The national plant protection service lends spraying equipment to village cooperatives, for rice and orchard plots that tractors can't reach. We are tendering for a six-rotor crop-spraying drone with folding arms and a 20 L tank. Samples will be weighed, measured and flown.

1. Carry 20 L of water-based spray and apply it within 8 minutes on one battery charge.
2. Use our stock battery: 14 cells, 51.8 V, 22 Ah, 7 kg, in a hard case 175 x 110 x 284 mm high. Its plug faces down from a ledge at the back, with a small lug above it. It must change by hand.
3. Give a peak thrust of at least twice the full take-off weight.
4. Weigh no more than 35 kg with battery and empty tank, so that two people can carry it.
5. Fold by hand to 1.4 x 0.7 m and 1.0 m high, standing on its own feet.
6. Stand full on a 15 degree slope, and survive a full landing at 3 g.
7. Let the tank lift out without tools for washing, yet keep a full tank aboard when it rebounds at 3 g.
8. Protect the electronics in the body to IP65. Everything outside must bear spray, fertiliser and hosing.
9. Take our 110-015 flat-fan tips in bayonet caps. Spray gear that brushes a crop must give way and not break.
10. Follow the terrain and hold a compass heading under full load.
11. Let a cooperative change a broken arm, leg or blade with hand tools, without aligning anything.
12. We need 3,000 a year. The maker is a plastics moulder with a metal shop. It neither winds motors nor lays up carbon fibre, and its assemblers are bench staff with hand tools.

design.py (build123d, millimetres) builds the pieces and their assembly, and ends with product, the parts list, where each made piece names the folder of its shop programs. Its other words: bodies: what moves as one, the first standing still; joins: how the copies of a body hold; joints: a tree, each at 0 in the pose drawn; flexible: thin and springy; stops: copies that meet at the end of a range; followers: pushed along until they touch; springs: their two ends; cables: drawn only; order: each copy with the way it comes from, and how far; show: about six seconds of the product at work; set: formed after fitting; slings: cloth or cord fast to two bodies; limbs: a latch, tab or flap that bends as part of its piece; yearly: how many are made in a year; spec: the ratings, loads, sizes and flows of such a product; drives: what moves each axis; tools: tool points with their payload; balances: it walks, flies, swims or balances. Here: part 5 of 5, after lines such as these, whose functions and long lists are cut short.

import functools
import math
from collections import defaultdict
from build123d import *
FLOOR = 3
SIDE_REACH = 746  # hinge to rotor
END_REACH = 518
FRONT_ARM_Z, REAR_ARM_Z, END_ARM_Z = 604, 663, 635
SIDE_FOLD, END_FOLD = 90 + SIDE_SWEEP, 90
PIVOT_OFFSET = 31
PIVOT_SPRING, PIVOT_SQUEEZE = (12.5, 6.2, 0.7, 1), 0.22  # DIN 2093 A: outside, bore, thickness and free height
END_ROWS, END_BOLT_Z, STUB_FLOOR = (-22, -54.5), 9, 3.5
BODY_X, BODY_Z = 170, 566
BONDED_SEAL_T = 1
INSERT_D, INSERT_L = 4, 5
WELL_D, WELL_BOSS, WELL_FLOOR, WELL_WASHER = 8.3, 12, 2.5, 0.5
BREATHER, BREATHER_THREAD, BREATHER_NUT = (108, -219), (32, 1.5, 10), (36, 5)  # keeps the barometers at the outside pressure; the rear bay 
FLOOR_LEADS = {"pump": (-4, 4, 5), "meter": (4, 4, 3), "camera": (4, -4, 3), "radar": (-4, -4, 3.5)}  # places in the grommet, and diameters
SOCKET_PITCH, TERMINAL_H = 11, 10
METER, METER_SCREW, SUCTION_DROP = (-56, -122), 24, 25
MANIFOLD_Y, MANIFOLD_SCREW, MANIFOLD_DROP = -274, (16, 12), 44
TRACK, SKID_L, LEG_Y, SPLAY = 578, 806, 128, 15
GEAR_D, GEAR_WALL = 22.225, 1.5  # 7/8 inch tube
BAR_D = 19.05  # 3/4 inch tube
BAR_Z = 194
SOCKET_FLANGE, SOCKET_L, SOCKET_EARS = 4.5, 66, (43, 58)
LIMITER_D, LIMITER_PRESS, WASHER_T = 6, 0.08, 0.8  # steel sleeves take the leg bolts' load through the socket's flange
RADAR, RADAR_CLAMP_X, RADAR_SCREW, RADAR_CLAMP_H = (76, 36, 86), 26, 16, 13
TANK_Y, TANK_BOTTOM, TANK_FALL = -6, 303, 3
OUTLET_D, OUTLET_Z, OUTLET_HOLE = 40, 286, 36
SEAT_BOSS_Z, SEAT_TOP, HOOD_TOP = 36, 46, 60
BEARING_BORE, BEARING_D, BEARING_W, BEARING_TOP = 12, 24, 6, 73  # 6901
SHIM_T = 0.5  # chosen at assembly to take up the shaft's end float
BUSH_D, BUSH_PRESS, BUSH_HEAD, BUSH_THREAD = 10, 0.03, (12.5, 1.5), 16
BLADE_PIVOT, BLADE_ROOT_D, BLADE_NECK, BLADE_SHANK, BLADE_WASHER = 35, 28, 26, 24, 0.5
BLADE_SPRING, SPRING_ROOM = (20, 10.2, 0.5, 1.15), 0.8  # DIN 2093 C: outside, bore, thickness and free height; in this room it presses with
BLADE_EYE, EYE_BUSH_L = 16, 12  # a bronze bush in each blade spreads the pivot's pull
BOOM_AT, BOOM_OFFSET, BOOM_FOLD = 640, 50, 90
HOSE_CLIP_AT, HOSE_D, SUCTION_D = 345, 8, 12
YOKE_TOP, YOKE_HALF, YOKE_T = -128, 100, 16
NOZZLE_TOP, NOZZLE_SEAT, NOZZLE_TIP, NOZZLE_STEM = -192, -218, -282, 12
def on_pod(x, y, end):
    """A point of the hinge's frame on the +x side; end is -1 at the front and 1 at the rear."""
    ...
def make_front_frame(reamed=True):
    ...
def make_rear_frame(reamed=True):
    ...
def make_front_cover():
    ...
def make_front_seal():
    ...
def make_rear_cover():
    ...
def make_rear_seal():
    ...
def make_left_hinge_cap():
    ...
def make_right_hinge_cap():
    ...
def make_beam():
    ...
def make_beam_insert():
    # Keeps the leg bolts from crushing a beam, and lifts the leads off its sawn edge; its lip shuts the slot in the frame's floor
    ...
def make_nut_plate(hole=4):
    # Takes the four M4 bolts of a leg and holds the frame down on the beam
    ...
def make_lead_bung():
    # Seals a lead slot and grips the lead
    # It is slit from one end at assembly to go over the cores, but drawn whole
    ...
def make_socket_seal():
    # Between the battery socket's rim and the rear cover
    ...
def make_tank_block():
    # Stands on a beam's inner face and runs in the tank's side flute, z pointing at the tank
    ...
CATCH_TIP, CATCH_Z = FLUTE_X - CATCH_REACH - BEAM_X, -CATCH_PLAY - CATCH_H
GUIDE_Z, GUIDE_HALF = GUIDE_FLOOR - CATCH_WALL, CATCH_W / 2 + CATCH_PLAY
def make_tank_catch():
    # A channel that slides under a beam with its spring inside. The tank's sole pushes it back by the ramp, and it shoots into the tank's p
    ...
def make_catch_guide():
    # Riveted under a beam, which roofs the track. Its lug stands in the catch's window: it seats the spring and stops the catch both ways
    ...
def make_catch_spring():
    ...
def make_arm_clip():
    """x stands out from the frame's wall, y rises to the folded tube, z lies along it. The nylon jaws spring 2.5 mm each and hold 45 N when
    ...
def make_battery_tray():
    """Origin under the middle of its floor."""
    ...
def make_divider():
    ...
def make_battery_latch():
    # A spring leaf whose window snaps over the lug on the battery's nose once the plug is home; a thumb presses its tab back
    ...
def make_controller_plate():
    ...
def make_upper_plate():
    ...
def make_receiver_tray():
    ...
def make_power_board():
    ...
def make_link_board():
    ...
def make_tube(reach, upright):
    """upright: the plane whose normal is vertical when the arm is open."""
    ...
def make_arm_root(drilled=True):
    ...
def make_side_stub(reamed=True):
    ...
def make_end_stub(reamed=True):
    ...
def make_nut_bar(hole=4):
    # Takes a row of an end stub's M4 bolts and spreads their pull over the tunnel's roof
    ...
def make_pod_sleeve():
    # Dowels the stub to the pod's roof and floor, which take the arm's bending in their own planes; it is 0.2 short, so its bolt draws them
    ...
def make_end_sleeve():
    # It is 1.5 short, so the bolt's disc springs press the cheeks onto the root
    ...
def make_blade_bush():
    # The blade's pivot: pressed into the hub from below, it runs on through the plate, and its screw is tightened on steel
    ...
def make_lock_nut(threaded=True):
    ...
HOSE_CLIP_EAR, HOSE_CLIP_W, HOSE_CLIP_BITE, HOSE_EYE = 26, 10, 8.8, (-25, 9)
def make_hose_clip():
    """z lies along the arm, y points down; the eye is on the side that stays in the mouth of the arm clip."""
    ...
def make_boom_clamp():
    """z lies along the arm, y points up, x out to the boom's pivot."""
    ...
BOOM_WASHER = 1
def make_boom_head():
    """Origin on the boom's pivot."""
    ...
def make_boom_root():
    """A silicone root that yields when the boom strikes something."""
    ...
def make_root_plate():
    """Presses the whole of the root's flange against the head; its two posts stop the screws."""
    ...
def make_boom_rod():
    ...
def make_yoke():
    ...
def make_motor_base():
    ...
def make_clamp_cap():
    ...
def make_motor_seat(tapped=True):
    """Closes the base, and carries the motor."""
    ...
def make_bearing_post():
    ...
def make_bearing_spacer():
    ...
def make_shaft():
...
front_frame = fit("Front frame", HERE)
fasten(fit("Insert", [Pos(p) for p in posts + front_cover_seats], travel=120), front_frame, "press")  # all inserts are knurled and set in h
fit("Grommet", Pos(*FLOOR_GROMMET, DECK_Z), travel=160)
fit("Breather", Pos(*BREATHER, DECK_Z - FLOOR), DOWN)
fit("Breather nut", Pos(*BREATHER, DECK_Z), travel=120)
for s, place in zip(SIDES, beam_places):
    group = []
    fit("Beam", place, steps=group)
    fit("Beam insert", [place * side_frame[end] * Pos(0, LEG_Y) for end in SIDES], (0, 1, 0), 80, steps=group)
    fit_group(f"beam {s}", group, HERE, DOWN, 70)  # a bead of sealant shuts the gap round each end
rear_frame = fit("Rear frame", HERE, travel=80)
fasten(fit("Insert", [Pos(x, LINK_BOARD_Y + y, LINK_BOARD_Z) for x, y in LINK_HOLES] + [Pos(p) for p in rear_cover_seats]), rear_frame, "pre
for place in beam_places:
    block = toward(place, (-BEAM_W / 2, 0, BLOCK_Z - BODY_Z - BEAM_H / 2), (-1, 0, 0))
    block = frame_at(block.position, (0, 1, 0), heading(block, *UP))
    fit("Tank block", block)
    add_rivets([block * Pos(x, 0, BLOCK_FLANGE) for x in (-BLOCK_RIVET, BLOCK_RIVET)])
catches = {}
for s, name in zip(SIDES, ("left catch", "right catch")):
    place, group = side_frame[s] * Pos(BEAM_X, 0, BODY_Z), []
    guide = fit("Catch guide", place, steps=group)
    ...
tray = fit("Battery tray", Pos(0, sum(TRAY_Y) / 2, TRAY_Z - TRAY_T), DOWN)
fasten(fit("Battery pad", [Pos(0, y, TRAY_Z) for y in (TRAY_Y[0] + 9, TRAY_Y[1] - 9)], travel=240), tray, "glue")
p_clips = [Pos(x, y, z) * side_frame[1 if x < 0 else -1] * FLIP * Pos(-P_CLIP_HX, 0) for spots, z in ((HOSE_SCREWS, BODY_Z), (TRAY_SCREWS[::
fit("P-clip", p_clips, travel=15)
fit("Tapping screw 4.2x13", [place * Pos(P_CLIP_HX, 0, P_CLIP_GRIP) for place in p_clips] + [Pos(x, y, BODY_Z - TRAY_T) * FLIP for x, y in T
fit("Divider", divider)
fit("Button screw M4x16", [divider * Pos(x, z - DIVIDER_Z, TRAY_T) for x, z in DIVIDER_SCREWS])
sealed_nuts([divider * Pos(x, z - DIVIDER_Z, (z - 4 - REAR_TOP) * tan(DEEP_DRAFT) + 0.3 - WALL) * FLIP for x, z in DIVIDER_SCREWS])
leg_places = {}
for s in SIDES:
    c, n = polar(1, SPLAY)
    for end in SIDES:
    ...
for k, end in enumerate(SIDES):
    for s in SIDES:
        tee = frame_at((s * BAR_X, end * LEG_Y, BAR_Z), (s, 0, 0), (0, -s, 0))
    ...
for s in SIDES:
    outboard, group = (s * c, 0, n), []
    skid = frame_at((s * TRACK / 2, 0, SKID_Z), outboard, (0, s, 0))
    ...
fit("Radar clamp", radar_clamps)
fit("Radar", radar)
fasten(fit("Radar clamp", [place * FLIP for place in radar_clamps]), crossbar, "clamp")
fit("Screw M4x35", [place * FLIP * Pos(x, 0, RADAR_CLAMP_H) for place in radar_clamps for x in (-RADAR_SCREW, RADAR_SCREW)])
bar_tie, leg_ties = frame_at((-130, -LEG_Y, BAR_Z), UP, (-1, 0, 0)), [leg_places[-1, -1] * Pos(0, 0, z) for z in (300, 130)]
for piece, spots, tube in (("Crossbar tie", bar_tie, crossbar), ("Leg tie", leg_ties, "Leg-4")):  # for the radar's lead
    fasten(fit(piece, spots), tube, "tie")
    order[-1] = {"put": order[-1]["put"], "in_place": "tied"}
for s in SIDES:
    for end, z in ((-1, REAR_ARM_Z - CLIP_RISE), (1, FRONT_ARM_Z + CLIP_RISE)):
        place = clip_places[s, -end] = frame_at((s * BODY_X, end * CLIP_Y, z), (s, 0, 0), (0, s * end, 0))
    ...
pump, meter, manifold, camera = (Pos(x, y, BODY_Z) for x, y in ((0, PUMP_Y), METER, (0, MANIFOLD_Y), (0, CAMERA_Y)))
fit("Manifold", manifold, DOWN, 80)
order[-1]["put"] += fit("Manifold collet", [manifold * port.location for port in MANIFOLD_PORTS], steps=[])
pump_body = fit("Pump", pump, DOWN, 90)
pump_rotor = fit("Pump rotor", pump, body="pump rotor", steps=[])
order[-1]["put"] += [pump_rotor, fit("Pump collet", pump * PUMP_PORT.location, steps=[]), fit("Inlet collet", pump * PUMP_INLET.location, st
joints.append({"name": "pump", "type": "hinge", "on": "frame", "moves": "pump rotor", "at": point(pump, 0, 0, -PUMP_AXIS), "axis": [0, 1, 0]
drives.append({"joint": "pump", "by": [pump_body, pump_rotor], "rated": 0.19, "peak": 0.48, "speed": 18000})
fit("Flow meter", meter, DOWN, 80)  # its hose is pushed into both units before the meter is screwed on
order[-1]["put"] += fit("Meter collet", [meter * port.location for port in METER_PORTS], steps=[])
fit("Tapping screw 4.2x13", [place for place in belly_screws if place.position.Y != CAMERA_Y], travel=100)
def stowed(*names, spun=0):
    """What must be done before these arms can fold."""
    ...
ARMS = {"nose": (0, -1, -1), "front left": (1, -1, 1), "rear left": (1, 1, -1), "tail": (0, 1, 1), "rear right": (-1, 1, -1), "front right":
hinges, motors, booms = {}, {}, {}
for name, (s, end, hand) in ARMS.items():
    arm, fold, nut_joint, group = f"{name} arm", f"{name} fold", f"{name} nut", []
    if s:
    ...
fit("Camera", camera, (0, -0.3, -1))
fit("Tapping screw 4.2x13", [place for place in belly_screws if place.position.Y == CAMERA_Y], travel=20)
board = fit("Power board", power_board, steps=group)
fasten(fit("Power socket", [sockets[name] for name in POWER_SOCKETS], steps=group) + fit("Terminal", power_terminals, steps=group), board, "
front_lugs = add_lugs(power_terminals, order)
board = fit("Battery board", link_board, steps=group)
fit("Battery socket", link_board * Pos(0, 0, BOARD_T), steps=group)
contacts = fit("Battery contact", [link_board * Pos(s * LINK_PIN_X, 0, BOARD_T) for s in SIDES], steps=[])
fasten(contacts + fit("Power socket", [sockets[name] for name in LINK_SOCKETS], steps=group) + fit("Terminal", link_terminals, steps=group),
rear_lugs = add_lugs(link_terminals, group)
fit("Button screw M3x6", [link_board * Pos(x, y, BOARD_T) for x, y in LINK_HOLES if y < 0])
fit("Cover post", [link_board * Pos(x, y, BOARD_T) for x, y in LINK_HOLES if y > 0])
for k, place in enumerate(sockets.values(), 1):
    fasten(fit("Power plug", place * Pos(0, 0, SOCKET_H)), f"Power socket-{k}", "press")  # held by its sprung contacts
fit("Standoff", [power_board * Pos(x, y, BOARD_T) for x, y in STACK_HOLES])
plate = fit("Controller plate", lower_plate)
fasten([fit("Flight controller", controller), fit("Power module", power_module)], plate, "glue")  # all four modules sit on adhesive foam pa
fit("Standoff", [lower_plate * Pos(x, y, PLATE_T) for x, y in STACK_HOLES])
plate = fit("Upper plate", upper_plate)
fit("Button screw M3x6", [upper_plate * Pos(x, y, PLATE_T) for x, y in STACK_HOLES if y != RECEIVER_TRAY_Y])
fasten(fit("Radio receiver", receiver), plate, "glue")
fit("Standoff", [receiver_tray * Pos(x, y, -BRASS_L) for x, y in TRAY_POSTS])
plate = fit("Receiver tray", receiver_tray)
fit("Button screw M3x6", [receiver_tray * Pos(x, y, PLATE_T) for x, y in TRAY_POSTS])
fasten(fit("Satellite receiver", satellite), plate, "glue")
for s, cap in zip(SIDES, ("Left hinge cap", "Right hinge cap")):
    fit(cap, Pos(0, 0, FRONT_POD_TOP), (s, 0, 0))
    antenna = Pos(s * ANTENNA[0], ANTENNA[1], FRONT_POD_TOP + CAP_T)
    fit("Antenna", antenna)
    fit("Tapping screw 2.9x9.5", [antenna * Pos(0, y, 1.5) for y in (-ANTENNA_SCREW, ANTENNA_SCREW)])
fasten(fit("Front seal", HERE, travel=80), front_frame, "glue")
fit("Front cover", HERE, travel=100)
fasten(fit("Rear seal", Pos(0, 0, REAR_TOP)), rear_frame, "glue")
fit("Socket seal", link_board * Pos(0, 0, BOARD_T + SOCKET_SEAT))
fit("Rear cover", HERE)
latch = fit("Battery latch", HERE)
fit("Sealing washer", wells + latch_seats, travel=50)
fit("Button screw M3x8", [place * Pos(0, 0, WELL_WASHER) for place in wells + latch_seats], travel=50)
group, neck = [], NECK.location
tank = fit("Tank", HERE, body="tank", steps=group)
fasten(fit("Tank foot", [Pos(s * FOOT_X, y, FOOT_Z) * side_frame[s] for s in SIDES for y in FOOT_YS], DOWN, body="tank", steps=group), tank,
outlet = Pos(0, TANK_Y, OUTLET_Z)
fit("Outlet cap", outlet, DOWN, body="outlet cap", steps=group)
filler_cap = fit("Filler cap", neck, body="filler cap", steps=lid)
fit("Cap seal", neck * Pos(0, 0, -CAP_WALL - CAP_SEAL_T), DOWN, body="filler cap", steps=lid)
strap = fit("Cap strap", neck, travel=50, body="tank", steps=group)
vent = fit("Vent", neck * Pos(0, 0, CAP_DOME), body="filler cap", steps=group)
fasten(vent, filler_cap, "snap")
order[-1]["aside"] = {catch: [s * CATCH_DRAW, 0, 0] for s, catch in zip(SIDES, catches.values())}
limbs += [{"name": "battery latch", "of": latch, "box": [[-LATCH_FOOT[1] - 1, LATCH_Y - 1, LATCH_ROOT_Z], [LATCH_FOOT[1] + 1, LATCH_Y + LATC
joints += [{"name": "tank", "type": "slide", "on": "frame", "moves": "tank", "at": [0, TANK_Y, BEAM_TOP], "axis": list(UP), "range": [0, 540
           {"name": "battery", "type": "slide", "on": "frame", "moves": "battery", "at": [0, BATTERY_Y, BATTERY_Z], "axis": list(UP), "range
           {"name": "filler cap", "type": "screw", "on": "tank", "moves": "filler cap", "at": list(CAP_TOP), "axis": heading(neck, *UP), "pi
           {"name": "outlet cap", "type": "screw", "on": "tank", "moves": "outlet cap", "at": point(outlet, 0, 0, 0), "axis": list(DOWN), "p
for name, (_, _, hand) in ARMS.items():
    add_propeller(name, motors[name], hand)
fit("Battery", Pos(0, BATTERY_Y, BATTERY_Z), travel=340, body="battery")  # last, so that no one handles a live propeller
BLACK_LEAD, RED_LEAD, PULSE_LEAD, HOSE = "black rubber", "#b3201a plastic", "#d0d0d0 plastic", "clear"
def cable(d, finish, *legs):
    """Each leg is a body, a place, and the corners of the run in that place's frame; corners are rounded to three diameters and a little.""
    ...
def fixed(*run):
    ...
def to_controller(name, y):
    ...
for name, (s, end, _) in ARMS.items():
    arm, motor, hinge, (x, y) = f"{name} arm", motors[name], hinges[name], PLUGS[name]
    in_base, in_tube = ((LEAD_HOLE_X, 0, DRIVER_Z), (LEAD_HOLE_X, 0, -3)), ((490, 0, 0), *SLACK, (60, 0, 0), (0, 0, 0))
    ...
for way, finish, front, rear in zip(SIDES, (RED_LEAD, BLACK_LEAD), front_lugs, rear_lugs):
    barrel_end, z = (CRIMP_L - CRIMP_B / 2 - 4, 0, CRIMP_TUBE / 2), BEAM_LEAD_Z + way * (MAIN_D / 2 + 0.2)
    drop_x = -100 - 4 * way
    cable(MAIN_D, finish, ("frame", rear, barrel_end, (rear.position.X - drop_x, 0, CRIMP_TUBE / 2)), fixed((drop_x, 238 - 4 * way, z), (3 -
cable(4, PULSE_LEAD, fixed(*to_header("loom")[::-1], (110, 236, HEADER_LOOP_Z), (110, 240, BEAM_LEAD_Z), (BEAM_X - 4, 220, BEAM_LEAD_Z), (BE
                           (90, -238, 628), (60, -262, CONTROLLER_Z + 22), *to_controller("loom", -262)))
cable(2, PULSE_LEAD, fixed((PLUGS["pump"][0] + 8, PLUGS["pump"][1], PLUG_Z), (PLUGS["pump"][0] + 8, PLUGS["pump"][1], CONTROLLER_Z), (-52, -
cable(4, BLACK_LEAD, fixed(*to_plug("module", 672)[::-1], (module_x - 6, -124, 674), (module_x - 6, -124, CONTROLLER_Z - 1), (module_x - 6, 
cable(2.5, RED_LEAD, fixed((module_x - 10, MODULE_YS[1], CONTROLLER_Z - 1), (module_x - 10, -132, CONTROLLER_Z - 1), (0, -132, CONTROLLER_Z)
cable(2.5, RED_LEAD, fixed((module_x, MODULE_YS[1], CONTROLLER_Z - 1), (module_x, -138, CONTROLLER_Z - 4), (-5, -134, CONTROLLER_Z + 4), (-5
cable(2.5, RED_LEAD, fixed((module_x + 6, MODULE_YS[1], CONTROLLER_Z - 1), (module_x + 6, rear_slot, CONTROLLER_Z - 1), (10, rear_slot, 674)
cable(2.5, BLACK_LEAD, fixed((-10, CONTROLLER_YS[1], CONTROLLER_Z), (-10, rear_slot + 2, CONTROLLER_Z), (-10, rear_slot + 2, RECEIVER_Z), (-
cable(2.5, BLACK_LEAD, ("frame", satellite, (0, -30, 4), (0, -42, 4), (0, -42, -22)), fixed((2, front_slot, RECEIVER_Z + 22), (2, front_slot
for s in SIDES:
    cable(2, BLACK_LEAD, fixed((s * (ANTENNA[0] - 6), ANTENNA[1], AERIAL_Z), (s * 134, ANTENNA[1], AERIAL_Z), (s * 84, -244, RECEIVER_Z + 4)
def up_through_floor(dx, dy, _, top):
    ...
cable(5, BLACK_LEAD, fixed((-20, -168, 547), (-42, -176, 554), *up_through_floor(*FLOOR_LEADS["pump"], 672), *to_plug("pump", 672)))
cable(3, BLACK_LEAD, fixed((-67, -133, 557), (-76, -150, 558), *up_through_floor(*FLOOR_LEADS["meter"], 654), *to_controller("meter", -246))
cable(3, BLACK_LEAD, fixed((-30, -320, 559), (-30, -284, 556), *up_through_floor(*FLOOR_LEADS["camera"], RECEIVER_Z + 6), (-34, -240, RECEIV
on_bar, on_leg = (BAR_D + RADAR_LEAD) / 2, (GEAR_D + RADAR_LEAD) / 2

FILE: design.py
cable(RADAR_LEAD, BLACK_LEAD, fixed((-14, -LEG_Y - RADAR_CLAMP_H, 222), (-14, -111, 222), (-44, -111, 222)), ("frame", bar_tie, (0, on_bar, -50), (0, on_bar, 40)), fixed((-196, -108, BAR_Z), (-238, -108, BAR_Z)),
      ("frame", leg_places[-1, -1], (0, on_leg, 325), (0, on_leg, 105)), fixed((-112, -110, 510), (-96, -160, 546), (-90, -266, 554), *up_through_floor(*FLOOR_LEADS["radar"], 668), *to_controller("radar", -254)))

# Liquid: tank -> strainer -> flow meter -> pump -> manifold -> four booms -> eight nozzles
HOSE_Z, UNDER_GUIDE_Z = BODY_Z - MANIFOLD_DROP, BODY_Z + GUIDE_Z - HOSE_D
# Along a side arm, out from its fold side, and up: each hose crosses under the root, then keeps to the side that no stowing jaw touches
ARM_HOSE = [(44, -18, -39), (54, 4, -34), (68, 30, -23), (170, 34, -12), *((HOSE_CLIP_AT + x, -HOSE_EYE[0], -HOSE_EYE[1]) for x in (-90, 110))]
meter_in, meter_out, pump_in = (point(unit * port.location, 0, 0, TUBE_STOP) for unit, port in zip((meter, meter, pump), (*METER_PORTS, PUMP_INLET)))  # each end lies 22 mm deep in a collet
cable(SUCTION_D, HOSE, ("frame", outlet, (-OUTLET_D / 2, 0, OUTLET_PORT_Z), (-136, 0, OUTLET_PORT_Z)), fixed((-136, TANK_Y, 430), (-138, METER[1], 464), (*METER, 464), meter_in))
cable(SUCTION_D, HOSE, fixed(meter_out, pump_in))
DELIVERY_Z = 462  # the loop from pump to manifold is pushed home in a collet at each end
ends = [point(place, 0, 0, TUBE_STOP) for place in (pump * PUMP_PORT.location, manifold * MANIFOLD_INLET.location)]
cable(HOSE_D, HOSE, fixed(ends[0], *((x, y, DELIVERY_Z) for x, y, _ in ends), ends[1]))
for name, (clip, boom) in booms.items():
    (s, end, _), arm, swing = ARMS[name], f"{name} arm", f"{name} boom"
    outward = Vector(heading(hinges[name], 0, -1, 0))
    along = frame_at(hinges[name].position, heading(hinges[name], 1, 0, 0), UP)
    out = outward.dot(Vector(heading(along, 0, 1, 0)))
    pivot = (s * on_pod(0, PIVOT_OFFSET, end)[0], on_pod(0, PIVOT_OFFSET, end)[1])  # each hose crosses under its hinges' axes, so folding takes no length
    if end < 0:
        start = fixed((s * 54, MANIFOLD_Y, HOSE_Z), (s * 96, MANIFOLD_Y, HOSE_Z), (s * 150, -204, BODY_Z - 16), (*pivot, BODY_Z - 17))
    else:
        eyes = [point(place, 0, y, P_CLIP_D / 2 + P_CLIP_T) for place in p_clips if s * place.position.X > 0 for y in (14, -14)]
        eyes.sort(key=lambda at: at[1])
        start = fixed((s * 44, MANIFOLD_Y + 10, HOSE_Z), (s * 44, MANIFOLD_Y + 44, HOSE_Z), (s * 116, -190, HOSE_Z), *eyes[:2], (s * 130, -60, 558), *((s * 130, y, UNDER_GUIDE_Z) for y in (-24, 24)), (s * 130, 56, 558), *eyes[2:], (s * 122, 176, 548), (s * 176, 200, 556), (pivot[0] - s * 6, pivot[1], REAR_ARM_Z - 44))
    under_boom = Vector(point(boom, 0, 0, 0)) - Vector(heading(along, 1, 0, 0)) * 60 + outward * 22 - Vector(0, 0, 12)
    cable(HOSE_D, HOSE, start, (arm, along, *((x, out * y, z) for x, y, z in ARM_HOSE)), (arm, HERE, under_boom), (swing, boom, (0, TEE_CENTRE[1], -70), (0, TEE_CENTRE[1], TEE_CENTRE[2] + 10)))
    for port, way in zip(TEE_PORTS[1:], SIDES):
        cable(HOSE_D, HOSE, (swing, boom * port.location, (0, 0, 10), (0, 0, 32)), (swing, boom, (way * YOKE_HALF, 0, NOZZLE_TOP + 28), (way * YOKE_HALF, 0, NOZZLE_TOP - 2)))


def copies(piece, shape):
    return [place * shape for place in places[piece]]


if __name__ == "__main__":
    assembly = Compound(children=[
        *copies("Front frame", make_front_frame()),  # Front frame
        *copies("Rear frame", make_rear_frame()),  # Rear frame
        *copies("Front cover", make_front_cover()),  # Front cover
        *copies("Rear cover", make_rear_cover()),  # Rear cover
        *copies("Front seal", make_front_seal()),  # Front seal
        *copies("Rear seal", make_rear_seal()),  # Rear seal
        *copies("Socket seal", make_socket_seal()),  # Socket seal

        *copies("Lead bung", make_lead_bung()),  # Lead bung
        *copies("Left hinge cap", make_left_hinge_cap()),  # Left hinge cap
        *copies("Right hinge cap", make_right_hinge_cap()),  # Right hinge cap
        *copies("Beam", make_beam()),  # Beam
        *copies("Beam insert", make_beam_insert()),  # Beam insert
        *copies("Nut plate", make_nut_plate()),  # Nut plate
        *copies("Nut bar", make_nut_bar()),  # Nut bar
        *copies("Tank block", make_tank_block()),  # Tank block
        *copies("Tank catch", make_tank_catch()),  # Tank catch
        *copies("Catch guide", make_catch_guide()),  # Catch guide
        *copies("Catch spring", make_catch_spring()),  # Catch spring
        *copies("Arm clip", make_arm_clip()),  # Arm clip
        *copies("Battery tray", make_battery_tray()),  # Battery tray
        *copies("Divider", make_divider()),  # Divider
        *copies("Battery latch", make_battery_latch()),  # Battery latch
        *copies("Controller plate", make_controller_plate()),  # Controller plate
        *copies("Upper plate", make_upper_plate()),  # Upper plate
        *copies("Receiver tray", make_receiver_tray()),  # Receiver tray
        *copies("Power board", make_power_board()),  # Power board
        *copies("Battery board", make_link_board()),  # Battery board
        *copies("Arm root", make_arm_root()),  # Arm root
        *copies("Side stub", make_side_stub()),  # Side stub
        *copies("End stub", make_end_stub()),  # End stub
        *copies("Pod sleeve", make_pod_sleeve()),  # Pod sleeve
        *copies("End sleeve", make_end_sleeve()),  # End sleeve
        *copies("Blade bush", make_blade_bush()),  # Blade bush
        *copies("Lock nut", make_lock_nut()),  # Lock nut
        *copies("Hose clip", make_hose_clip()),  # Hose clip
        *copies("Boom clamp", make_boom_clamp()),  # Boom clamp
        *copies("Boom head", make_boom_head()),  # Boom head
        *copies("Boom root", make_boom_root()),  # Boom root
        *copies("Root plate", make_root_plate()),  # Root plate
        *copies("Boom rod", make_boom_rod()),  # Boom rod
        *copies("Yoke", make_yoke()),  # Yoke
        *copies("Motor base", make_motor_base()),  # Motor base
        *copies("Clamp cap", make_clamp_cap()),  # Clamp cap
        *copies("Motor seat", make_motor_seat()),  # Motor seat
        *copies("Bearing post", make_bearing_post()),  # Bearing post
        *copies("Bearing spacer", make_bearing_spacer()),  # Bearing spacer
        *copies("Shaft", make_shaft()),  # Shaft
        *copies("Bell", make_bell()),  # Bell
        *copies("Propeller hub", make_hub()),  # Propeller hub
        *copies("Hub plate", make_hub_plate()),  # Hub plate
        *copies("Anticlockwise blade", make_ccw_blade()),  # Anticlockwise blade
        *copies("Clockwise blade", make_cw_blade()),  # Clockwise blade
        *copies("Leg", make_leg()),  # Leg
        *copies("Crossbar", make_crossbar()),  # Crossbar
        *copies("Skid", make_skid()),  # Skid
        *copies("Foot sleeve", make_foot_sleeve()),  # Foot sleeve
        *copies("Leg socket", make_leg_socket()),  # Leg socket
        *copies("Skid tee", make_skid_tee()),  # Skid tee
        *copies("Cross tee cap", make_cross_tee_cap()),  # Cross tee cap
        *copies("Cross tee base", make_cross_tee_base()),  # Cross tee base
        *copies("Radar clamp", make_radar_clamp()),  # Radar clamp
        *copies("Tank", make_tank()),  # Tank
        *copies("Tank foot", make_tank_foot()),  # Tank foot
        *copies("Filler cap", make_filler_cap()),  # Filler cap
        *copies("Cap seal", make_cap_seal()),  # Cap seal
        *copies("Cap strap", make_cap_strap()),  # Cap strap
        *copies("Side tube", make_tube(SIDE_REACH, Plane.XY)),  # Side tube
        *copies("End tube", make_tube(END_REACH, Plane.XZ)),  # End tube
        *copies("Stator", make_stator()),  # Stator
        *copies("Winding", make_winding()),  # Winding
        *copies("Magnet ring", make_magnet_ring()),  # Magnet ring
        *copies("Bearing outer ring", make_ring(BEARING_D, 16.4, 0, BEARING_W)),  # Bearing outer ring
        *copies("Bearing inner ring", make_ring(15.8, BEARING_BORE, 0, BEARING_W)),  # Bearing inner ring
        *copies("Circlip", make_shaft_clip_ring()),  # Circlip
        *copies("Speed controller", make_speed_controller()),  # Speed controller
        *copies("Phase plug", make_phase_plug()),  # Phase plug
        *copies("Lamp", make_lamp()),  # Lamp
        *copies("Blade washer", make_ring(24, BLADE_SPRING[1], 0, BLADE_WASHER)),  # Blade washer
        *copies("Eye bush", make_ring(BLADE_EYE + 0.04, BUSH_D, -EYE_BUSH_L / 2, EYE_BUSH_L / 2)),  # Eye bush
        *copies("Blade spring", make_disc_spring(*BLADE_SPRING)),  # Blade spring
        *copies("Pivot spring", make_disc_spring(*PIVOT_SPRING)),  # Pivot spring
        *copies("Boom washer", make_ring(18, 5.2, 0, BOOM_WASHER)),  # Boom washer
        *copies("Nozzle body", make_nozzle_body()),  # Nozzle body
        *copies("Nozzle cap", make_nozzle_cap()),  # Nozzle cap
        *copies("Boom tee", make_boom_tee()),  # Boom tee
        *copies("Tee collet", make_collet()),  # Tee collet
        *copies("Manifold collet", make_collet()),  # Manifold collet
        *copies("Pump collet", make_collet()),  # Pump collet
        *copies("Inlet collet", make_collet(SUCTION_D)),  # Inlet collet
        *copies("Meter collet", make_collet(SUCTION_D)),  # Meter collet
        *copies("Nozzle nut", make_panel_nut(NOZZLE_D, NOZZLE_PITCH, NOZZLE_AF, NOZZLE_T)),  # Nozzle nut
        *copies("P-clip", make_p_clip_band()),  # P-clip
        *copies("Crossbar tie", make_cable_tie(BAR_D)),  # Crossbar tie
        *copies("Leg tie", make_cable_tie(GEAR_D)),  # Leg tie
        *copies("Rivet", make_rivet_body()),  # Rivet
        *copies("Rivet mandrel", make_rivet_mandrel()),  # Rivet mandrel
        *copies("Shim", make_ring(15.8, BEARING_BORE + 0.1, 0, SHIM_T)),  # Shim
        *copies("Battery pad", make_battery_pad()),  # Battery pad
        *copies("Washer M3", make_ring(7, 3.2, 0, 0.5)),  # Washer M3
        *copies("Sealing washer", make_ring(7, 3.2, 0, WELL_WASHER)),  # Sealing washer
        *copies("Washer M4", make_ring(9, 4.3, 0, WASHER_T)),  # Washer M4
        *copies("Washer M6", make_ring(12, 6.4, 0, 2 * WASHER_T)),  # Washer M6
        *copies("Large washer M4", make_large_washer(4)),  # Large washer M4
        *copies("Large washer M6", make_large_washer(6)),  # Large washer M6
        *copies("Sealing washer M4", make_ring(9, 4.3, 0, WASHER_T)),  # Sealing washer M4
        *copies("Bonded seal", make_ring(11, 6, 0, BONDED_SEAL_T)),  # Bonded seal
        *copies("Limiter", make_ring(LIMITER_D + LIMITER_PRESS, 4.3, 0, SOCKET_FLANGE)),  # Limiter
        *copies("Stub limiter", make_ring(LIMITER_D + LIMITER_PRESS, 4.3, -STUB_FLOOR - FLOOR, 0)),  # Stub limiter
        *copies("Spring washer", make_ring(12, 6.4, 0, 0.5)),  # Spring washer
        *copies("Manifold", make_manifold()),  # Manifold
        *copies("Pump", make_pump_body()),  # Pump
        *copies("Pump rotor", make_pump_rotor()),  # Pump rotor
        *copies("Flow meter", make_flow_meter()),  # Flow meter
        *copies("Camera", make_camera()),  # Camera
        *copies("Radar", make_radar()),  # Radar
        *copies("Antenna", make_antenna()),  # Antenna
        *copies("Flight controller", make_module(72, 46, 18)),  # Flight controller
        *copies("Power module", make_module(58, 36, 16)),  # Power module
        *copies("Radio receiver", make_module(56, 40, 14)),  # Radio receiver
        *copies("Satellite receiver", make_satellite_receiver()),  # Satellite receiver
        *copies("Standoff", make_brass_standoff()),  # Standoff
        *copies("Cover post", make_brass_standoff(COVER_POST_L)),  # Cover post
        *copies("Power socket", make_power_socket()),  # Power socket
        *copies("Power plug", make_power_plug()),  # Power plug
        *copies("Terminal", make_terminal()),  # Terminal
        *copies("Ring lug", make_crimp_lug()),  # Ring lug
        *copies("Battery socket", make_battery_socket()),  # Battery socket
        *copies("Battery contact", make_battery_contact()),  # Battery contact
        *copies("Battery", make_battery()),  # Battery
        *copies("Vent", make_vent()),  # Vent
        *copies("Breather", make_breather()),  # Breather
        *copies("Breather nut", make_panel_nut(*BREATHER_THREAD[:2], *BREATHER_NUT)),  # Breather nut
        *copies("Outlet cap", make_outlet_cap()),  # Outlet cap
        *copies("Grommet", make_floor_grommet()),  # Grommet
        *copies("Phase grommet", make_phase_grommet()),  # Phase grommet
        *copies("Insert", make_ring(INSERT_D, 3, -INSERT_L, 0)),  # Insert
        *copies("Nut M3", make_nut(3)),  # Nut M3
        *copies("Nut M4", make_nut(4)),  # Nut M4
        *copies("Nut M5", make_nut(5)),  # Nut M5
        *copies("Nut M6", make_nut(6)),  # Nut M6
        *copies("Plain nut M6", make_nut(6, locking=False)),  # Plain nut M6
        *copies("Button screw M3x30", make_screw("ISO7380 M3x30")),  # Button screw M3x30
        *copies("Button screw M3x6", make_screw("ISO7380 M3x6")),  # Button screw M3x6
        *copies("Button screw M3x8", make_screw("ISO7380 M3x8")),  # Button screw M3x8
        *copies("Button screw M4x16", make_screw("ISO7380 M4x16")),  # Button screw M4x16
        *copies("Button screw M4x30", make_screw("ISO7380 M4x30")),  # Button screw M4x30
        *copies("Button screw M6x10", make_screw("ISO7380 M6x10")),  # Button screw M6x10
        *copies("Button screw M6x16", make_screw("ISO7380 M6x16")),  # Button screw M6x16
        *copies("Button screw M6x70", make_screw("ISO7380 M6x70")),  # Button screw M6x70
        *copies("Screw M3x8", make_screw("ISO4762 M3x8")),  # Screw M3x8
        *copies("Screw M4x16", make_screw("ISO4762 M4x16")),  # Screw M4x16
        *copies("Screw M4x35", make_screw("ISO4762 M4x35")),  # Screw M4x35
        *copies("Screw M4x50", make_screw("ISO4762 M4x50")),  # Screw M4x50
        *copies("Screw M4x65", make_screw("ISO4762 M4x65")),  # Screw M4x65
        *copies("Screw M5x30", make_screw("ISO4762 M5x30")),  # Screw M5x30
        *copies("Screw M6x75", make_screw("ISO4762 M6x75")),  # Screw M6x75
        *copies("Tapping screw 2.9x13", make_screw("TAPPING 2.9x13")),  # Tapping screw 2.9x13
        *copies("Tapping screw 2.9x9.5", make_screw("TAPPING 2.9x9.5")),  # Tapping screw 2.9x9.5
        *copies("Tapping screw 3.5x16", make_screw("TAPPING 3.5x16")),  # Tapping screw 3.5x16
        *copies("Tapping screw 4.2x13", make_screw("TAPPING 4.2x13")),  # Tapping screw 4.2x13
    ])

FRAME, WHITE, BLADE, CARBON, RUBBER = "#232323 plastic", "#f6f6f6 plastic", "#303030 plastic", "#1e1e1e plastic", "black rubber"
ANODISED, PAINTED, SILVER, SCREW, BLUE, YELLOW = "black anodised", "#202020 paint", "aluminium", "blackened steel", "#2b35c8 plastic", "#e8b01c plastic"
MOTOR = "frameless outrunner motor 9616, 110 KV, 36 slots, 42 poles, 4.4 N m"
PUMP = "brushless motor 14S 60 W with diaphragm pump head, 5 L/min, 0.35 MPa, 12 mm push-in inlet, 8 mm push-in outlet, IP67"
FLOW_METER = "turbine flow meter 5 V, 0.3 to 8 L/min, 12 mm push-in ports"
NOZZLE = "anti-drip nozzle with bayonet cap and 110-015 flat-fan tip, 8 mm push-in in an M12x1 stem"
SOCKET, RIVET, TIE = "anti-spark battery socket 300 A, 600 A peak, two sprung contacts that float 0.6 mm", "closed-end sealing blind rivet 4 x 10, dome, aluminium, grip 5 to 6.5", "cable tie 3.6 x 140, nylon, 180 N"
TEE, MANIFOLD = "push-in tee, 8 mm tube, 10 bar", "push-in manifold, one inlet and four outlets, 8 mm tube, 10 bar"
DISC = {"material": "stainless spring steel 301", "finish": "stainless steel", "flexible": True}


def thread(male, d, pitch, start, end):
    return {"male": male, "d": d, "pitch": pitch, "from": list(start), "to": list(end)}


def for_arms(joint, value, names=ARMS):
    return {f"{name} {joint}": value for name in names}


PEAK_THRUST = 216  # newtons, 22 kg a rotor
TANK_BAR = 0.06  # the vented tank bears only its own head
CATCH_LOAD = 430  # newtons on each catch when the full tank rebounds at 3 g
FRONT_ARMS, REAR_ARMS, END_ARMS = ("front left", "front right"), ("rear left", "rear right"), ("nose", "tail")

product = {
    "name": "Six-rotor 20 L crop sprayer",
    "yearly": 3000,
    "pieces": {
        "Front frame": {"folder": "front_frame", "material": "PA6-GF30", "finish": FRAME},
        "Rear frame": {"folder": "rear_frame", "material": "PA6-GF30", "finish": FRAME},
        "Front cover": {"folder": "front_cover", "material": "PC-ABS", "finish": WHITE},
        "Rear cover": {"folder": "rear_cover", "material": "PC-ABS", "finish": WHITE},
        "Front seal": {"folder": "front_seal", "material": "foam", "finish": RUBBER},
        "Rear seal": {"folder": "rear_seal", "material": "foam", "finish": RUBBER},
        "Socket seal": {"folder": "socket_seal", "material": "foam", "finish": RUBBER},
        "Lead bung": {"folder": "lead_bung", "material": "rubber EPDM", "finish": RUBBER},
        "Left hinge cap": {"folder": "left_hinge_cap", "material": "PA6-GF30", "finish": FRAME},
        "Right hinge cap": {"folder": "right_hinge_cap", "material": "PA6-GF30", "finish": FRAME},
        "Beam": {"folder": "beam", "material": "aluminium 6061-T6", "finish": ANODISED},
        "Beam insert": {"folder": "beam_insert", "material": "PA6-GF30", "finish": FRAME},
        "Nut plate": {"folder": "nut_plate", "material": "aluminium 6061-T6", "finish": ANODISED},
        "Nut bar": {"folder": "nut_bar", "material": "aluminium 6061-T6", "finish": ANODISED},
        "Tank block": {"folder": "tank_block", "material": "PA6-GF30", "finish": FRAME},
        "Tank catch": {"folder": "tank_catch", "material": "PA6-GF30", "finish": FRAME},
        "Catch guide": {"folder": "catch_guide", "material": "PA6-GF30", "finish": FRAME},
        "Catch spring": {"folder": "catch_spring", "material": "stainless steel 304", "finish": "stainless steel"},
        "Arm clip": {"folder": "arm_clip", "material": "PA6", "finish": FRAME},
        "Battery tray": {"folder": "battery_tray", "material": "aluminium 5052-H32", "finish": ANODISED},
        "Divider": {"folder": "divider", "material": "aluminium 5052-H32", "finish": ANODISED},
        "Battery latch": {"folder": "battery_latch", "material": "stainless spring steel 301", "finish": "stainless steel", "flexible": True},
        "Controller plate": {"folder": "controller_plate", "material": "aluminium 5052-H32", "finish": ANODISED},
        "Upper plate": {"folder": "upper_plate", "material": "aluminium 5052-H32", "finish": ANODISED},
        "Receiver tray": {"folder": "receiver_tray", "material": "aluminium 5052-H32", "finish": ANODISED},
        "Power board": {"folder": "power_board", "material": "FR4", "finish": "green plastic"},
        "Battery board": {"folder": "link_board", "material": "FR4", "finish": "green plastic"},
        "Arm root": {"folder": "arm_root", "material": "PA6-GF30", "finish": FRAME},
        "Side stub": {"folder": "side_stub", "material": "PA6-GF30", "finish": FRAME},
        "End stub": {"folder": "end_stub", "material": "PA6-GF30", "finish": FRAME},
        "Pod sleeve": {"folder": "pod_sleeve", "material": "stainless steel 304", "finish": "stainless steel"},
        "End sleeve": {"folder": "end_sleeve", "material": "stainless steel 304", "finish": "stainless steel"},
        "Blade bush": {"folder": "blade_bush", "material": "stainless steel 304", "finish": "stainless steel"},
        "Lock nut": {"folder": "lock_nut", "material": "PA6-GF30", "finish": FRAME},
        "Hose clip": {"folder": "hose_clip", "material": "PA6-GF30", "finish": FRAME},
        "Boom clamp": {"folder": "boom_clamp", "material": "PA6-GF30", "finish": FRAME},
        "Boom head": {"folder": "boom_head", "material": "PA6-GF30", "finish": FRAME},
        "Boom root": {"folder": "boom_root", "material": "silicone", "finish": RUBBER},
        "Root plate": {"folder": "root_plate", "material": "PA6-GF30", "finish": FRAME},
        "Boom rod": {"folder": "boom_rod", "material": "aluminium 6061-T6", "finish": ANODISED},
        "Yoke": {"folder": "yoke", "material": "PA6-GF30", "finish": FRAME},
        "Motor base": {"folder": "motor_base", "material": "aluminium A380", "finish": SILVER},
        "Clamp cap": {"folder": "clamp_cap", "material": "aluminium A380", "finish": SILVER},
        "Motor seat": {"folder": "motor_seat", "material": "aluminium A380", "finish": SILVER},
        "Bearing post": {"folder": "bearing_post", "material": "aluminium 6061-T6", "finish": "aluminium"},
        "Bearing spacer": {"folder": "bearing_spacer", "material": "aluminium 6061-T6", "finish": "aluminium"},
        "Shaft": {"folder": "shaft", "material": "stainless steel 420", "finish": "stainless steel"},
        "Bell": {"folder": "bell", "material": "aluminium A380", "finish": SILVER},
        "Propeller hub": {"folder": "hub", "material": "aluminium A380", "finish": PAINTED},
        "Hub plate": {"folder": "hub_plate", "material": "aluminium 6061-T6", "finish": ANODISED},
        "Anticlockwise blade": {"folder": "ccw_blade", "material": "PA6-GF30", "finish": BLADE},
        "Clockwise blade": {"folder": "cw_blade", "material": "PA6-GF30", "finish": BLADE},
        "Leg": {"folder": "leg", "material": "aluminium 6061-T6", "finish": ANODISED},
        "Crossbar": {"folder": "crossbar", "material": "aluminium 6061-T6", "finish": ANODISED},
        "Skid": {"folder": "skid", "material": "aluminium 6061-T6", "finish": ANODISED},
        "Foot sleeve": {"folder": "foot_sleeve", "material": "foam", "finish": RUBBER},
        "Leg socket": {"folder": "leg_socket", "material": "PA6-GF30", "finish": FRAME},
        "Skid tee": {"folder": "skid_tee", "material": "PA6-GF30", "finish": FRAME},
        "Cross tee cap": {"folder": "cross_tee_cap", "material": "PA6-GF30", "finish": FRAME},
        "Cross tee base": {"folder": "cross_tee_base", "material": "PA6-GF30", "finish": FRAME},
        "Radar clamp": {"folder": "radar_clamp", "material": "PA6-GF30", "finish": FRAME},
        "Tank": {"folder": "tank", "material": "HDPE", "finish": "#ececec plastic"},
        "Tank foot": {"folder": "tank_foot", "material": "HDPE", "finish": FRAME},
        "Filler cap": {"folder": "filler_cap", "material": "PP", "finish": "#3a3a3a plastic"},
        "Cap seal": {"folder": "cap_seal", "material": "rubber FKM", "finish": RUBBER},
        "Cap strap": {"folder": "cap_strap", "material": "TPE", "finish": RUBBER},
        "Side tube": {"bought": "carbon fibre tube 40 x 37, 769 long, 3K twill, notched and cross-drilled", "finish": CARBON, "grams": 215},
        "End tube": {"bought": "carbon fibre tube 40 x 37, 541 long, 3K twill, notched and cross-drilled", "finish": CARBON, "grams": 152},
        "Stator": {"bought": MOTOR, "finish": "steel", "grams": 330},
        "Winding": {"bought": MOTOR, "finish": "copper", "grams": 190},
        "Magnet ring": {"bought": MOTOR, "finish": "#1c1c1c paint", "grams": 180},
        "Bearing outer ring": {"bought": "BEARING 6901"},
        "Bearing inner ring": {"bought": "BEARING 6901"},
        "Circlip": {"bought": "shaft circlip DIN 471 12 x 1, groove 11.5 x 1.1", "material": "spring steel", "finish": "blackened steel", "grams": 0.5, "flexible": True},
        "Speed controller": {"bought": "field-oriented speed controller 14S 80 A, 150 A peak, potted, with a three-pole motor socket", "finish": "green plastic", "grams": 110},
        "Phase plug": {"bought": "keyed three-pole cable plug, 4 mm gold contacts, 45 A, 90 A peak", "finish": YELLOW, "grams": 6},
        "Lamp": {"bought": "LED arm lamp 12 V 1 W for a 40 mm clamp", "finish": "#c4c6c8 plastic", "grams": 22},
        "Blade washer": {"bought": "thrust washer 24 x 10.2 x 0.5, stainless, faced with PTFE", "finish": "stainless steel", "grams": 1.2, "material": "stainless steel 304"},
        "Eye bush": {"bought": "sintered bronze bush 10 x 16 x 12", "finish": "brass", "grams": 9.7, "material": "sintered bronze"},
        "Blade spring": {"bought": "disc spring DIN 2093 C, 20 x 10.2 x 0.5, 254 N", **DISC, "grams": 0.91},
        "Pivot spring": {"bought": "disc spring DIN 2093 A, 12.5 x 6.2 x 0.7, 660 N", **DISC, "grams": 0.51},
        "Boom washer": {"bought": "rubber friction washer 18 x 5.2 x 1", "finish": RUBBER, "grams": 0.3, "material": "rubber NBR"},
        "Nozzle body": {"bought": NOZZLE, "finish": FRAME, "grams": 24, "threads": [thread(True, 12, 1, (0, 0, NOZZLE_TOP + 6), (0, 0, NOZZLE_TOP - 6))]},
        "Nozzle cap": {"bought": NOZZLE, "finish": "#2fb53a plastic", "grams": 6},
        "Boom tee": {"bought": TEE, "finish": FRAME, "grams": 12},
        "Tee collet": {"bought": TEE, "finish": BLUE, "grams": 0.6},
        "Manifold collet": {"bought": MANIFOLD, "finish": BLUE, "grams": 0.6},
        "Pump collet": {"bought": PUMP, "finish": BLUE, "grams": 0.6},
        "Inlet collet": {"bought": PUMP, "finish": BLUE, "grams": 1.2},
        "Meter collet": {"bought": FLOW_METER, "finish": BLUE, "grams": 1.2},
        "Nozzle nut": {"bought": "thin panel nut M12x1, hexagon 14, 2 thick, brass", "finish": SCREW, "grams": 1.1, "material": "brass", "threads": [thread(False, 12, 1, (0, 0, 0), (0, 0, NOZZLE_T))]},
        "P-clip": {"bought": "nylon P-clip 8 mm, 10 wide, M4, black", "finish": FRAME, "grams": 0.75, "material": "pa6", "flexible": True},
        "Crossbar tie": {"bought": TIE, "finish": FRAME, "grams": 0.6, "material": "pa66", "flexible": True},
        "Leg tie": {"bought": TIE, "finish": FRAME, "grams": 0.7, "material": "pa66", "flexible": True},
        "Rivet": {"bought": RIVET, "finish": SILVER, "grams": 0.38, "material": "aluminium AlMg3.5", "set": True},
        "Rivet mandrel": {"bought": RIVET, "finish": "zinc steel", "grams": 0.43, "material": "mild steel", "set": True},
        "Shim": {"bought": "bearing shim 12 x 15.8, stainless, from a set of 0.3 to 0.7", "finish": "stainless steel", "grams": 0.3, "material": "stainless steel 304"},
        "Battery pad": {"bought": "self-adhesive rubber strip 14 x 3, 160 long", "finish": RUBBER, "grams": 8, "material": "rubber EPDM"},
        "Washer M3": {"bought": "ISO7089 M3", "material": "stainless steel 304", "finish": SCREW},
        "Sealing washer": {"bought": "NYLON M3"},
        "Washer M4": {"bought": "ISO7089 M4", "material": "stainless steel 304", "finish": SCREW},
        "Washer M6": {"bought": "ISO7089 M6", "material": "stainless steel 304", "finish": "stainless steel"},
        "Large washer M4": {"bought": "large washer ISO7093 M4, 12 x 1, stainless", "finish": SCREW, "grams": 0.78, "material": "stainless steel 304"},
        "Large washer M6": {"bought": "large washer ISO7093 M6, 18 x 1.6, stainless", "finish": SCREW, "grams": 2.8, "material": "stainless steel 304"},
        "Sealing washer M4": {"bought": "NYLON M4"},
        "Bonded seal": {"bought": "self-centring bonded seal M6, 6.7 x 11 x 1, stainless and nitrile", "finish": "stainless steel", "grams": 0.4, "material": "stainless steel 304"},
        "Limiter": {"bought": "compression limiter M4 for a 6 mm hole, 4.3 bore, 4.5 long, stainless", "finish": "stainless steel", "grams": 0.5, "material": "stainless steel 304"},
        "Stub limiter": {"bought": "compression limiter M4 for a 6 mm hole, 4.3 bore, 6.5 long, stainless", "finish": "stainless steel", "grams": 0.7, "material": "stainless steel 304"},
        "Spring washer": {"bought": "DIN137 M6"},
        "Manifold": {"bought": MANIFOLD, "finish": FRAME, "grams": 40},
        "Pump": {"bought": PUMP, "finish": FRAME, "grams": 310},
        "Pump rotor": {"bought": PUMP, "finish": "steel", "grams": 80},
        "Flow meter": {"bought": FLOW_METER, "finish": FRAME, "grams": 45},
        "Camera": {"bought": "FPV camera with two LED lamps 12 V 6 W, IP67", "finish": FRAME, "grams": 70},
        "Radar": {"bought": "terrain and obstacle radar 24 GHz, 12 V 4 W, IP67", "finish": FRAME, "grams": 210, "threads": [thread(False, 4, 0.7, (x, y, 0), (x, y, 10)) for x in (-RADAR_CLAMP_X, RADAR_CLAMP_X) for y in (-RADAR_SCREW, RADAR_SCREW)]},
        "Antenna": {"bought": "helical antenna on a flanged mast", "finish": FRAME, "grams": 32},
        "Flight controller": {"bought": "flight controller 5 V 5 W, three inertial units, two barometers, 12 V radar port", "finish": "aluminium", "grams": 90},
        "Power module": {"bought": "power module 14S to 5 V 3 A and 12 V 3 A, fused", "finish": "aluminium", "grams": 55},
        "Radio receiver": {"bought": "radio and video receiver 12 V 4 W, with a 12 V camera port", "finish": FRAME, "grams": 45},
        "Satellite receiver": {"bought": "satellite receiver with compass 5 V 0.5 W", "finish": WHITE, "grams": 45},
        "Standoff": {"bought": "male-female hexagon standoff M3 x 50 + 6, 5.5 across flats, brass", "finish": "brass", "grams": 11.1, "material": "brass", "threads": [thread(True, 3, 0.5, (0, 0, -0.75), (0, 0, -BRASS_STUD)), thread(False, 3, 0.5, (0, 0, BRASS_L), (0, 0, BRASS_L - BRASS_DEPTH))]},
        "Cover post": {"bought": "male-female hexagon standoff M3 x 25 + 6, 5.5 across flats, brass", "finish": "brass", "grams": 5.5, "material": "brass", "threads": [thread(True, 3, 0.5, (0, 0, -0.75), (0, 0, -BRASS_STUD)), thread(False, 3, 0.5, (0, 0, COVER_POST_L), (0, 0, COVER_POST_L - BRASS_DEPTH))]},
        "Power socket": {"bought": "XT90 board socket 90 A", "finish": YELLOW, "grams": 8},
        "Power plug": {"bought": "XT90 cable plug 90 A", "finish": YELLOW, "grams": 7},
        "Terminal": {"bought": "solder terminal M6 250 A, tinned brass", "finish": "steel", "grams": 15, "material": "brass C360", "threads": [thread(False, 6, 1, (0, 0, TERMINAL_H), (0, 0, 0.5))]},
        "Ring lug": {"bought": "bare ring terminal 25 mm2, M6", "finish": "tin", "grams": 9, "material": "copper, tinned"},
        "Battery socket": {"bought": SOCKET, "finish": YELLOW, "grams": 25},
        "Battery contact": {"bought": SOCKET, "finish": "brass", "grams": 22, "material": "brass C360"},
        "Battery": {"bought": "smart lithium polymer battery 14S 51.8 V 22 Ah in a hard case, with protection board, fuse and thermistor", "finish": "#8e959b plastic", "grams": 7000},
        "Vent": {"bought": "silicone breather valve, 10 mm barbed stem", "finish": "#3a3a3a plastic", "grams": 4, "material": "silicone"},
        "Breather": {"bought": "screw-in ePTFE membrane vent M32x1.5 with O-ring, 16 L/min at 12 mbar, IP67", "finish": FRAME, "grams": 14, "material": "pa66", "threads": [thread(True, *BREATHER_THREAD[:2], (0, 0, 0), (0, 0, BREATHER_THREAD[2]))]},
        "Breather nut": {"bought": "thin panel nut M32x1.5, hexagon 36, 5 thick, brass", "finish": "brass", "grams": 13, "material": "brass", "threads": [thread(False, *BREATHER_THREAD[:2], (0, 0, 0), (0, 0, BREATHER_NUT[1]))]},
        "Outlet cap": {"bought": "tank outlet cap with seal, strainer and self-closing push-in port", "finish": FRAME, "grams": 28},
        "Grommet": {"bought": "rubber membrane grommet for a 25 mm hole, 25 x 19, 1.5 mm panel", "finish": RUBBER, "grams": 3, "material": "rubber", "flexible": True},
        "Phase grommet": {"bought": "rubber grommet for a 16 mm hole, 16 x 12, 1.5 mm panel", "finish": RUBBER, "grams": 1.2, "material": "rubber", "flexible": True},
        "Insert": {"bought": "INSERT M3x5"},
        "Nut M3": {"bought": "ISO10511 M3", "finish": SCREW},
        "Nut M4": {"bought": "ISO10511 M4", "finish": SCREW},
        "Nut M5": {"bought": "ISO7040 M5", "finish": SCREW},
        "Nut M6": {"bought": "ISO7040 M6", "finish": SCREW},
        "Plain nut M6": {"bought": "ISO4032 M6", "material": "stainless steel 304", "finish": SCREW},
        "Button screw M3x30": {"bought": "ISO7380 M3x30", "material": "stainless steel 304", "finish": SCREW},

        "Button screw M3x6": {"bought": "ISO7380 M3x6", "material": "stainless steel 304", "finish": SCREW},
        "Button screw M3x8": {"bought": "ISO7380 M3x8", "material": "stainless steel 304", "finish": SCREW},
        "Button screw M4x16": {"bought": "ISO7380 M4x16", "material": "stainless steel 304", "finish": SCREW},
        "Button screw M4x30": {"bought": "ISO7380 M4x30", "material": "stainless steel 304", "finish": "stainless steel"},
        "Button screw M6x10": {"bought": "ISO7380 M6x10", "material": "stainless steel 304", "finish": SCREW},
        "Button screw M6x16": {"bought": "ISO7380 M6x16", "material": "stainless steel 304", "finish": "stainless steel"},
        "Button screw M6x70": {"bought": "ISO7380 M6x70", "material": "stainless steel 304", "finish": SCREW},
        "Screw M3x8": {"bought": "ISO4762 M3x8", "material": "stainless steel 304", "finish": SCREW},
        "Screw M4x16": {"bought": "ISO4762 M4x16", "material": "stainless steel 304", "finish": SCREW},
        "Screw M4x35": {"bought": "ISO4762 M4x35", "material": "stainless steel 304", "finish": SCREW},
        "Screw M4x50": {"bought": "ISO4762 M4x50", "material": "stainless steel 304", "finish": SCREW},
        "Screw M4x65": {"bought": "ISO4762 M4x65", "material": "stainless steel 304", "finish": SCREW},
        "Screw M5x30": {"bought": "ISO4762 M5x30", "material": "stainless steel 304", "finish": SCREW},
        "Screw M6x75": {"bought": "ISO4762 M6x75", "material": "stainless steel 304", "finish": SCREW},
        "Tapping screw 2.9x13": {"bought": "TAPPING 2.9x13", "material": "stainless steel 304", "finish": SCREW},
        "Tapping screw 2.9x9.5": {"bought": "TAPPING 2.9x9.5", "material": "stainless steel 304", "finish": SCREW},
        "Tapping screw 3.5x16": {"bought": "TAPPING 3.5x16", "material": "stainless steel 304", "finish": SCREW},
        "Tapping screw 4.2x13": {"bought": "TAPPING 4.2x13", "material": "stainless steel 304", "finish": SCREW},
    },
    "bodies": dict(bodies),
    "joins": joins,
    "joints": joints,
    "stops": stops,
    "drives": drives,
    "tools": [{"on": "Tank-1", "at": [0, TANK_Y, BODY_Z], "payload_kg": 20}],
    "limbs": limbs,
    "followers": followers,
    "springs": springs,
    "slings": [[strap, "tank", "filler cap"]],
    "balances": True,
    "cables": cables,
    "order": order,
    "show": [
        {"move": for_arms("rotor", 1800) | {"pump": 1800}, "seconds": 3, "steady": True},
        {"move": stowed(*REAR_ARMS, *END_ARMS) | for_arms("boom", BOOM_FOLD, REAR_ARMS), "seconds": 0.8},
        {"move": for_arms("fold", SIDE_FOLD, REAR_ARMS) | for_arms("fold", END_FOLD, END_ARMS), "seconds": 1.2},
        {"move": stowed(*FRONT_ARMS, spun=1800), "seconds": 0.6},
        {"move": for_arms("fold", SIDE_FOLD, FRONT_ARMS), "seconds": 1.2},
        {"move": for_arms("boom", 0, REAR_ARMS), "seconds": 0.6},
    ],
    "spec": {"grams": 29000, "size": [None, None, 885], "volts": 51.8, "ip": 65,
             "loads": [{"in": "Tank-1", "bar": TANK_BAR}, *({"on": f"Motor seat-{k}", "newtons": PEAK_THRUST, "way": list(UP), "at": point(motors[name], 0, 0, SEAT_TOP)} for k, name in enumerate(ARMS, 1) if k <= 4),
                       *({"on": catch, "newtons": CATCH_LOAD, "way": list(UP), "at": point(place, CATCH_TIP + 2, 0, CATCH_Z)} for catch, place in zip(catches.values(), places["Tank catch"]))],
             "flows": [{"of": "water", "bar": TANK_BAR, "in": point(neck, 0, 0, -20), "out": point(outlet, -OUTLET_D / 2 - 10, 0, OUTLET_PORT_Z), "bore": 6}]},
}
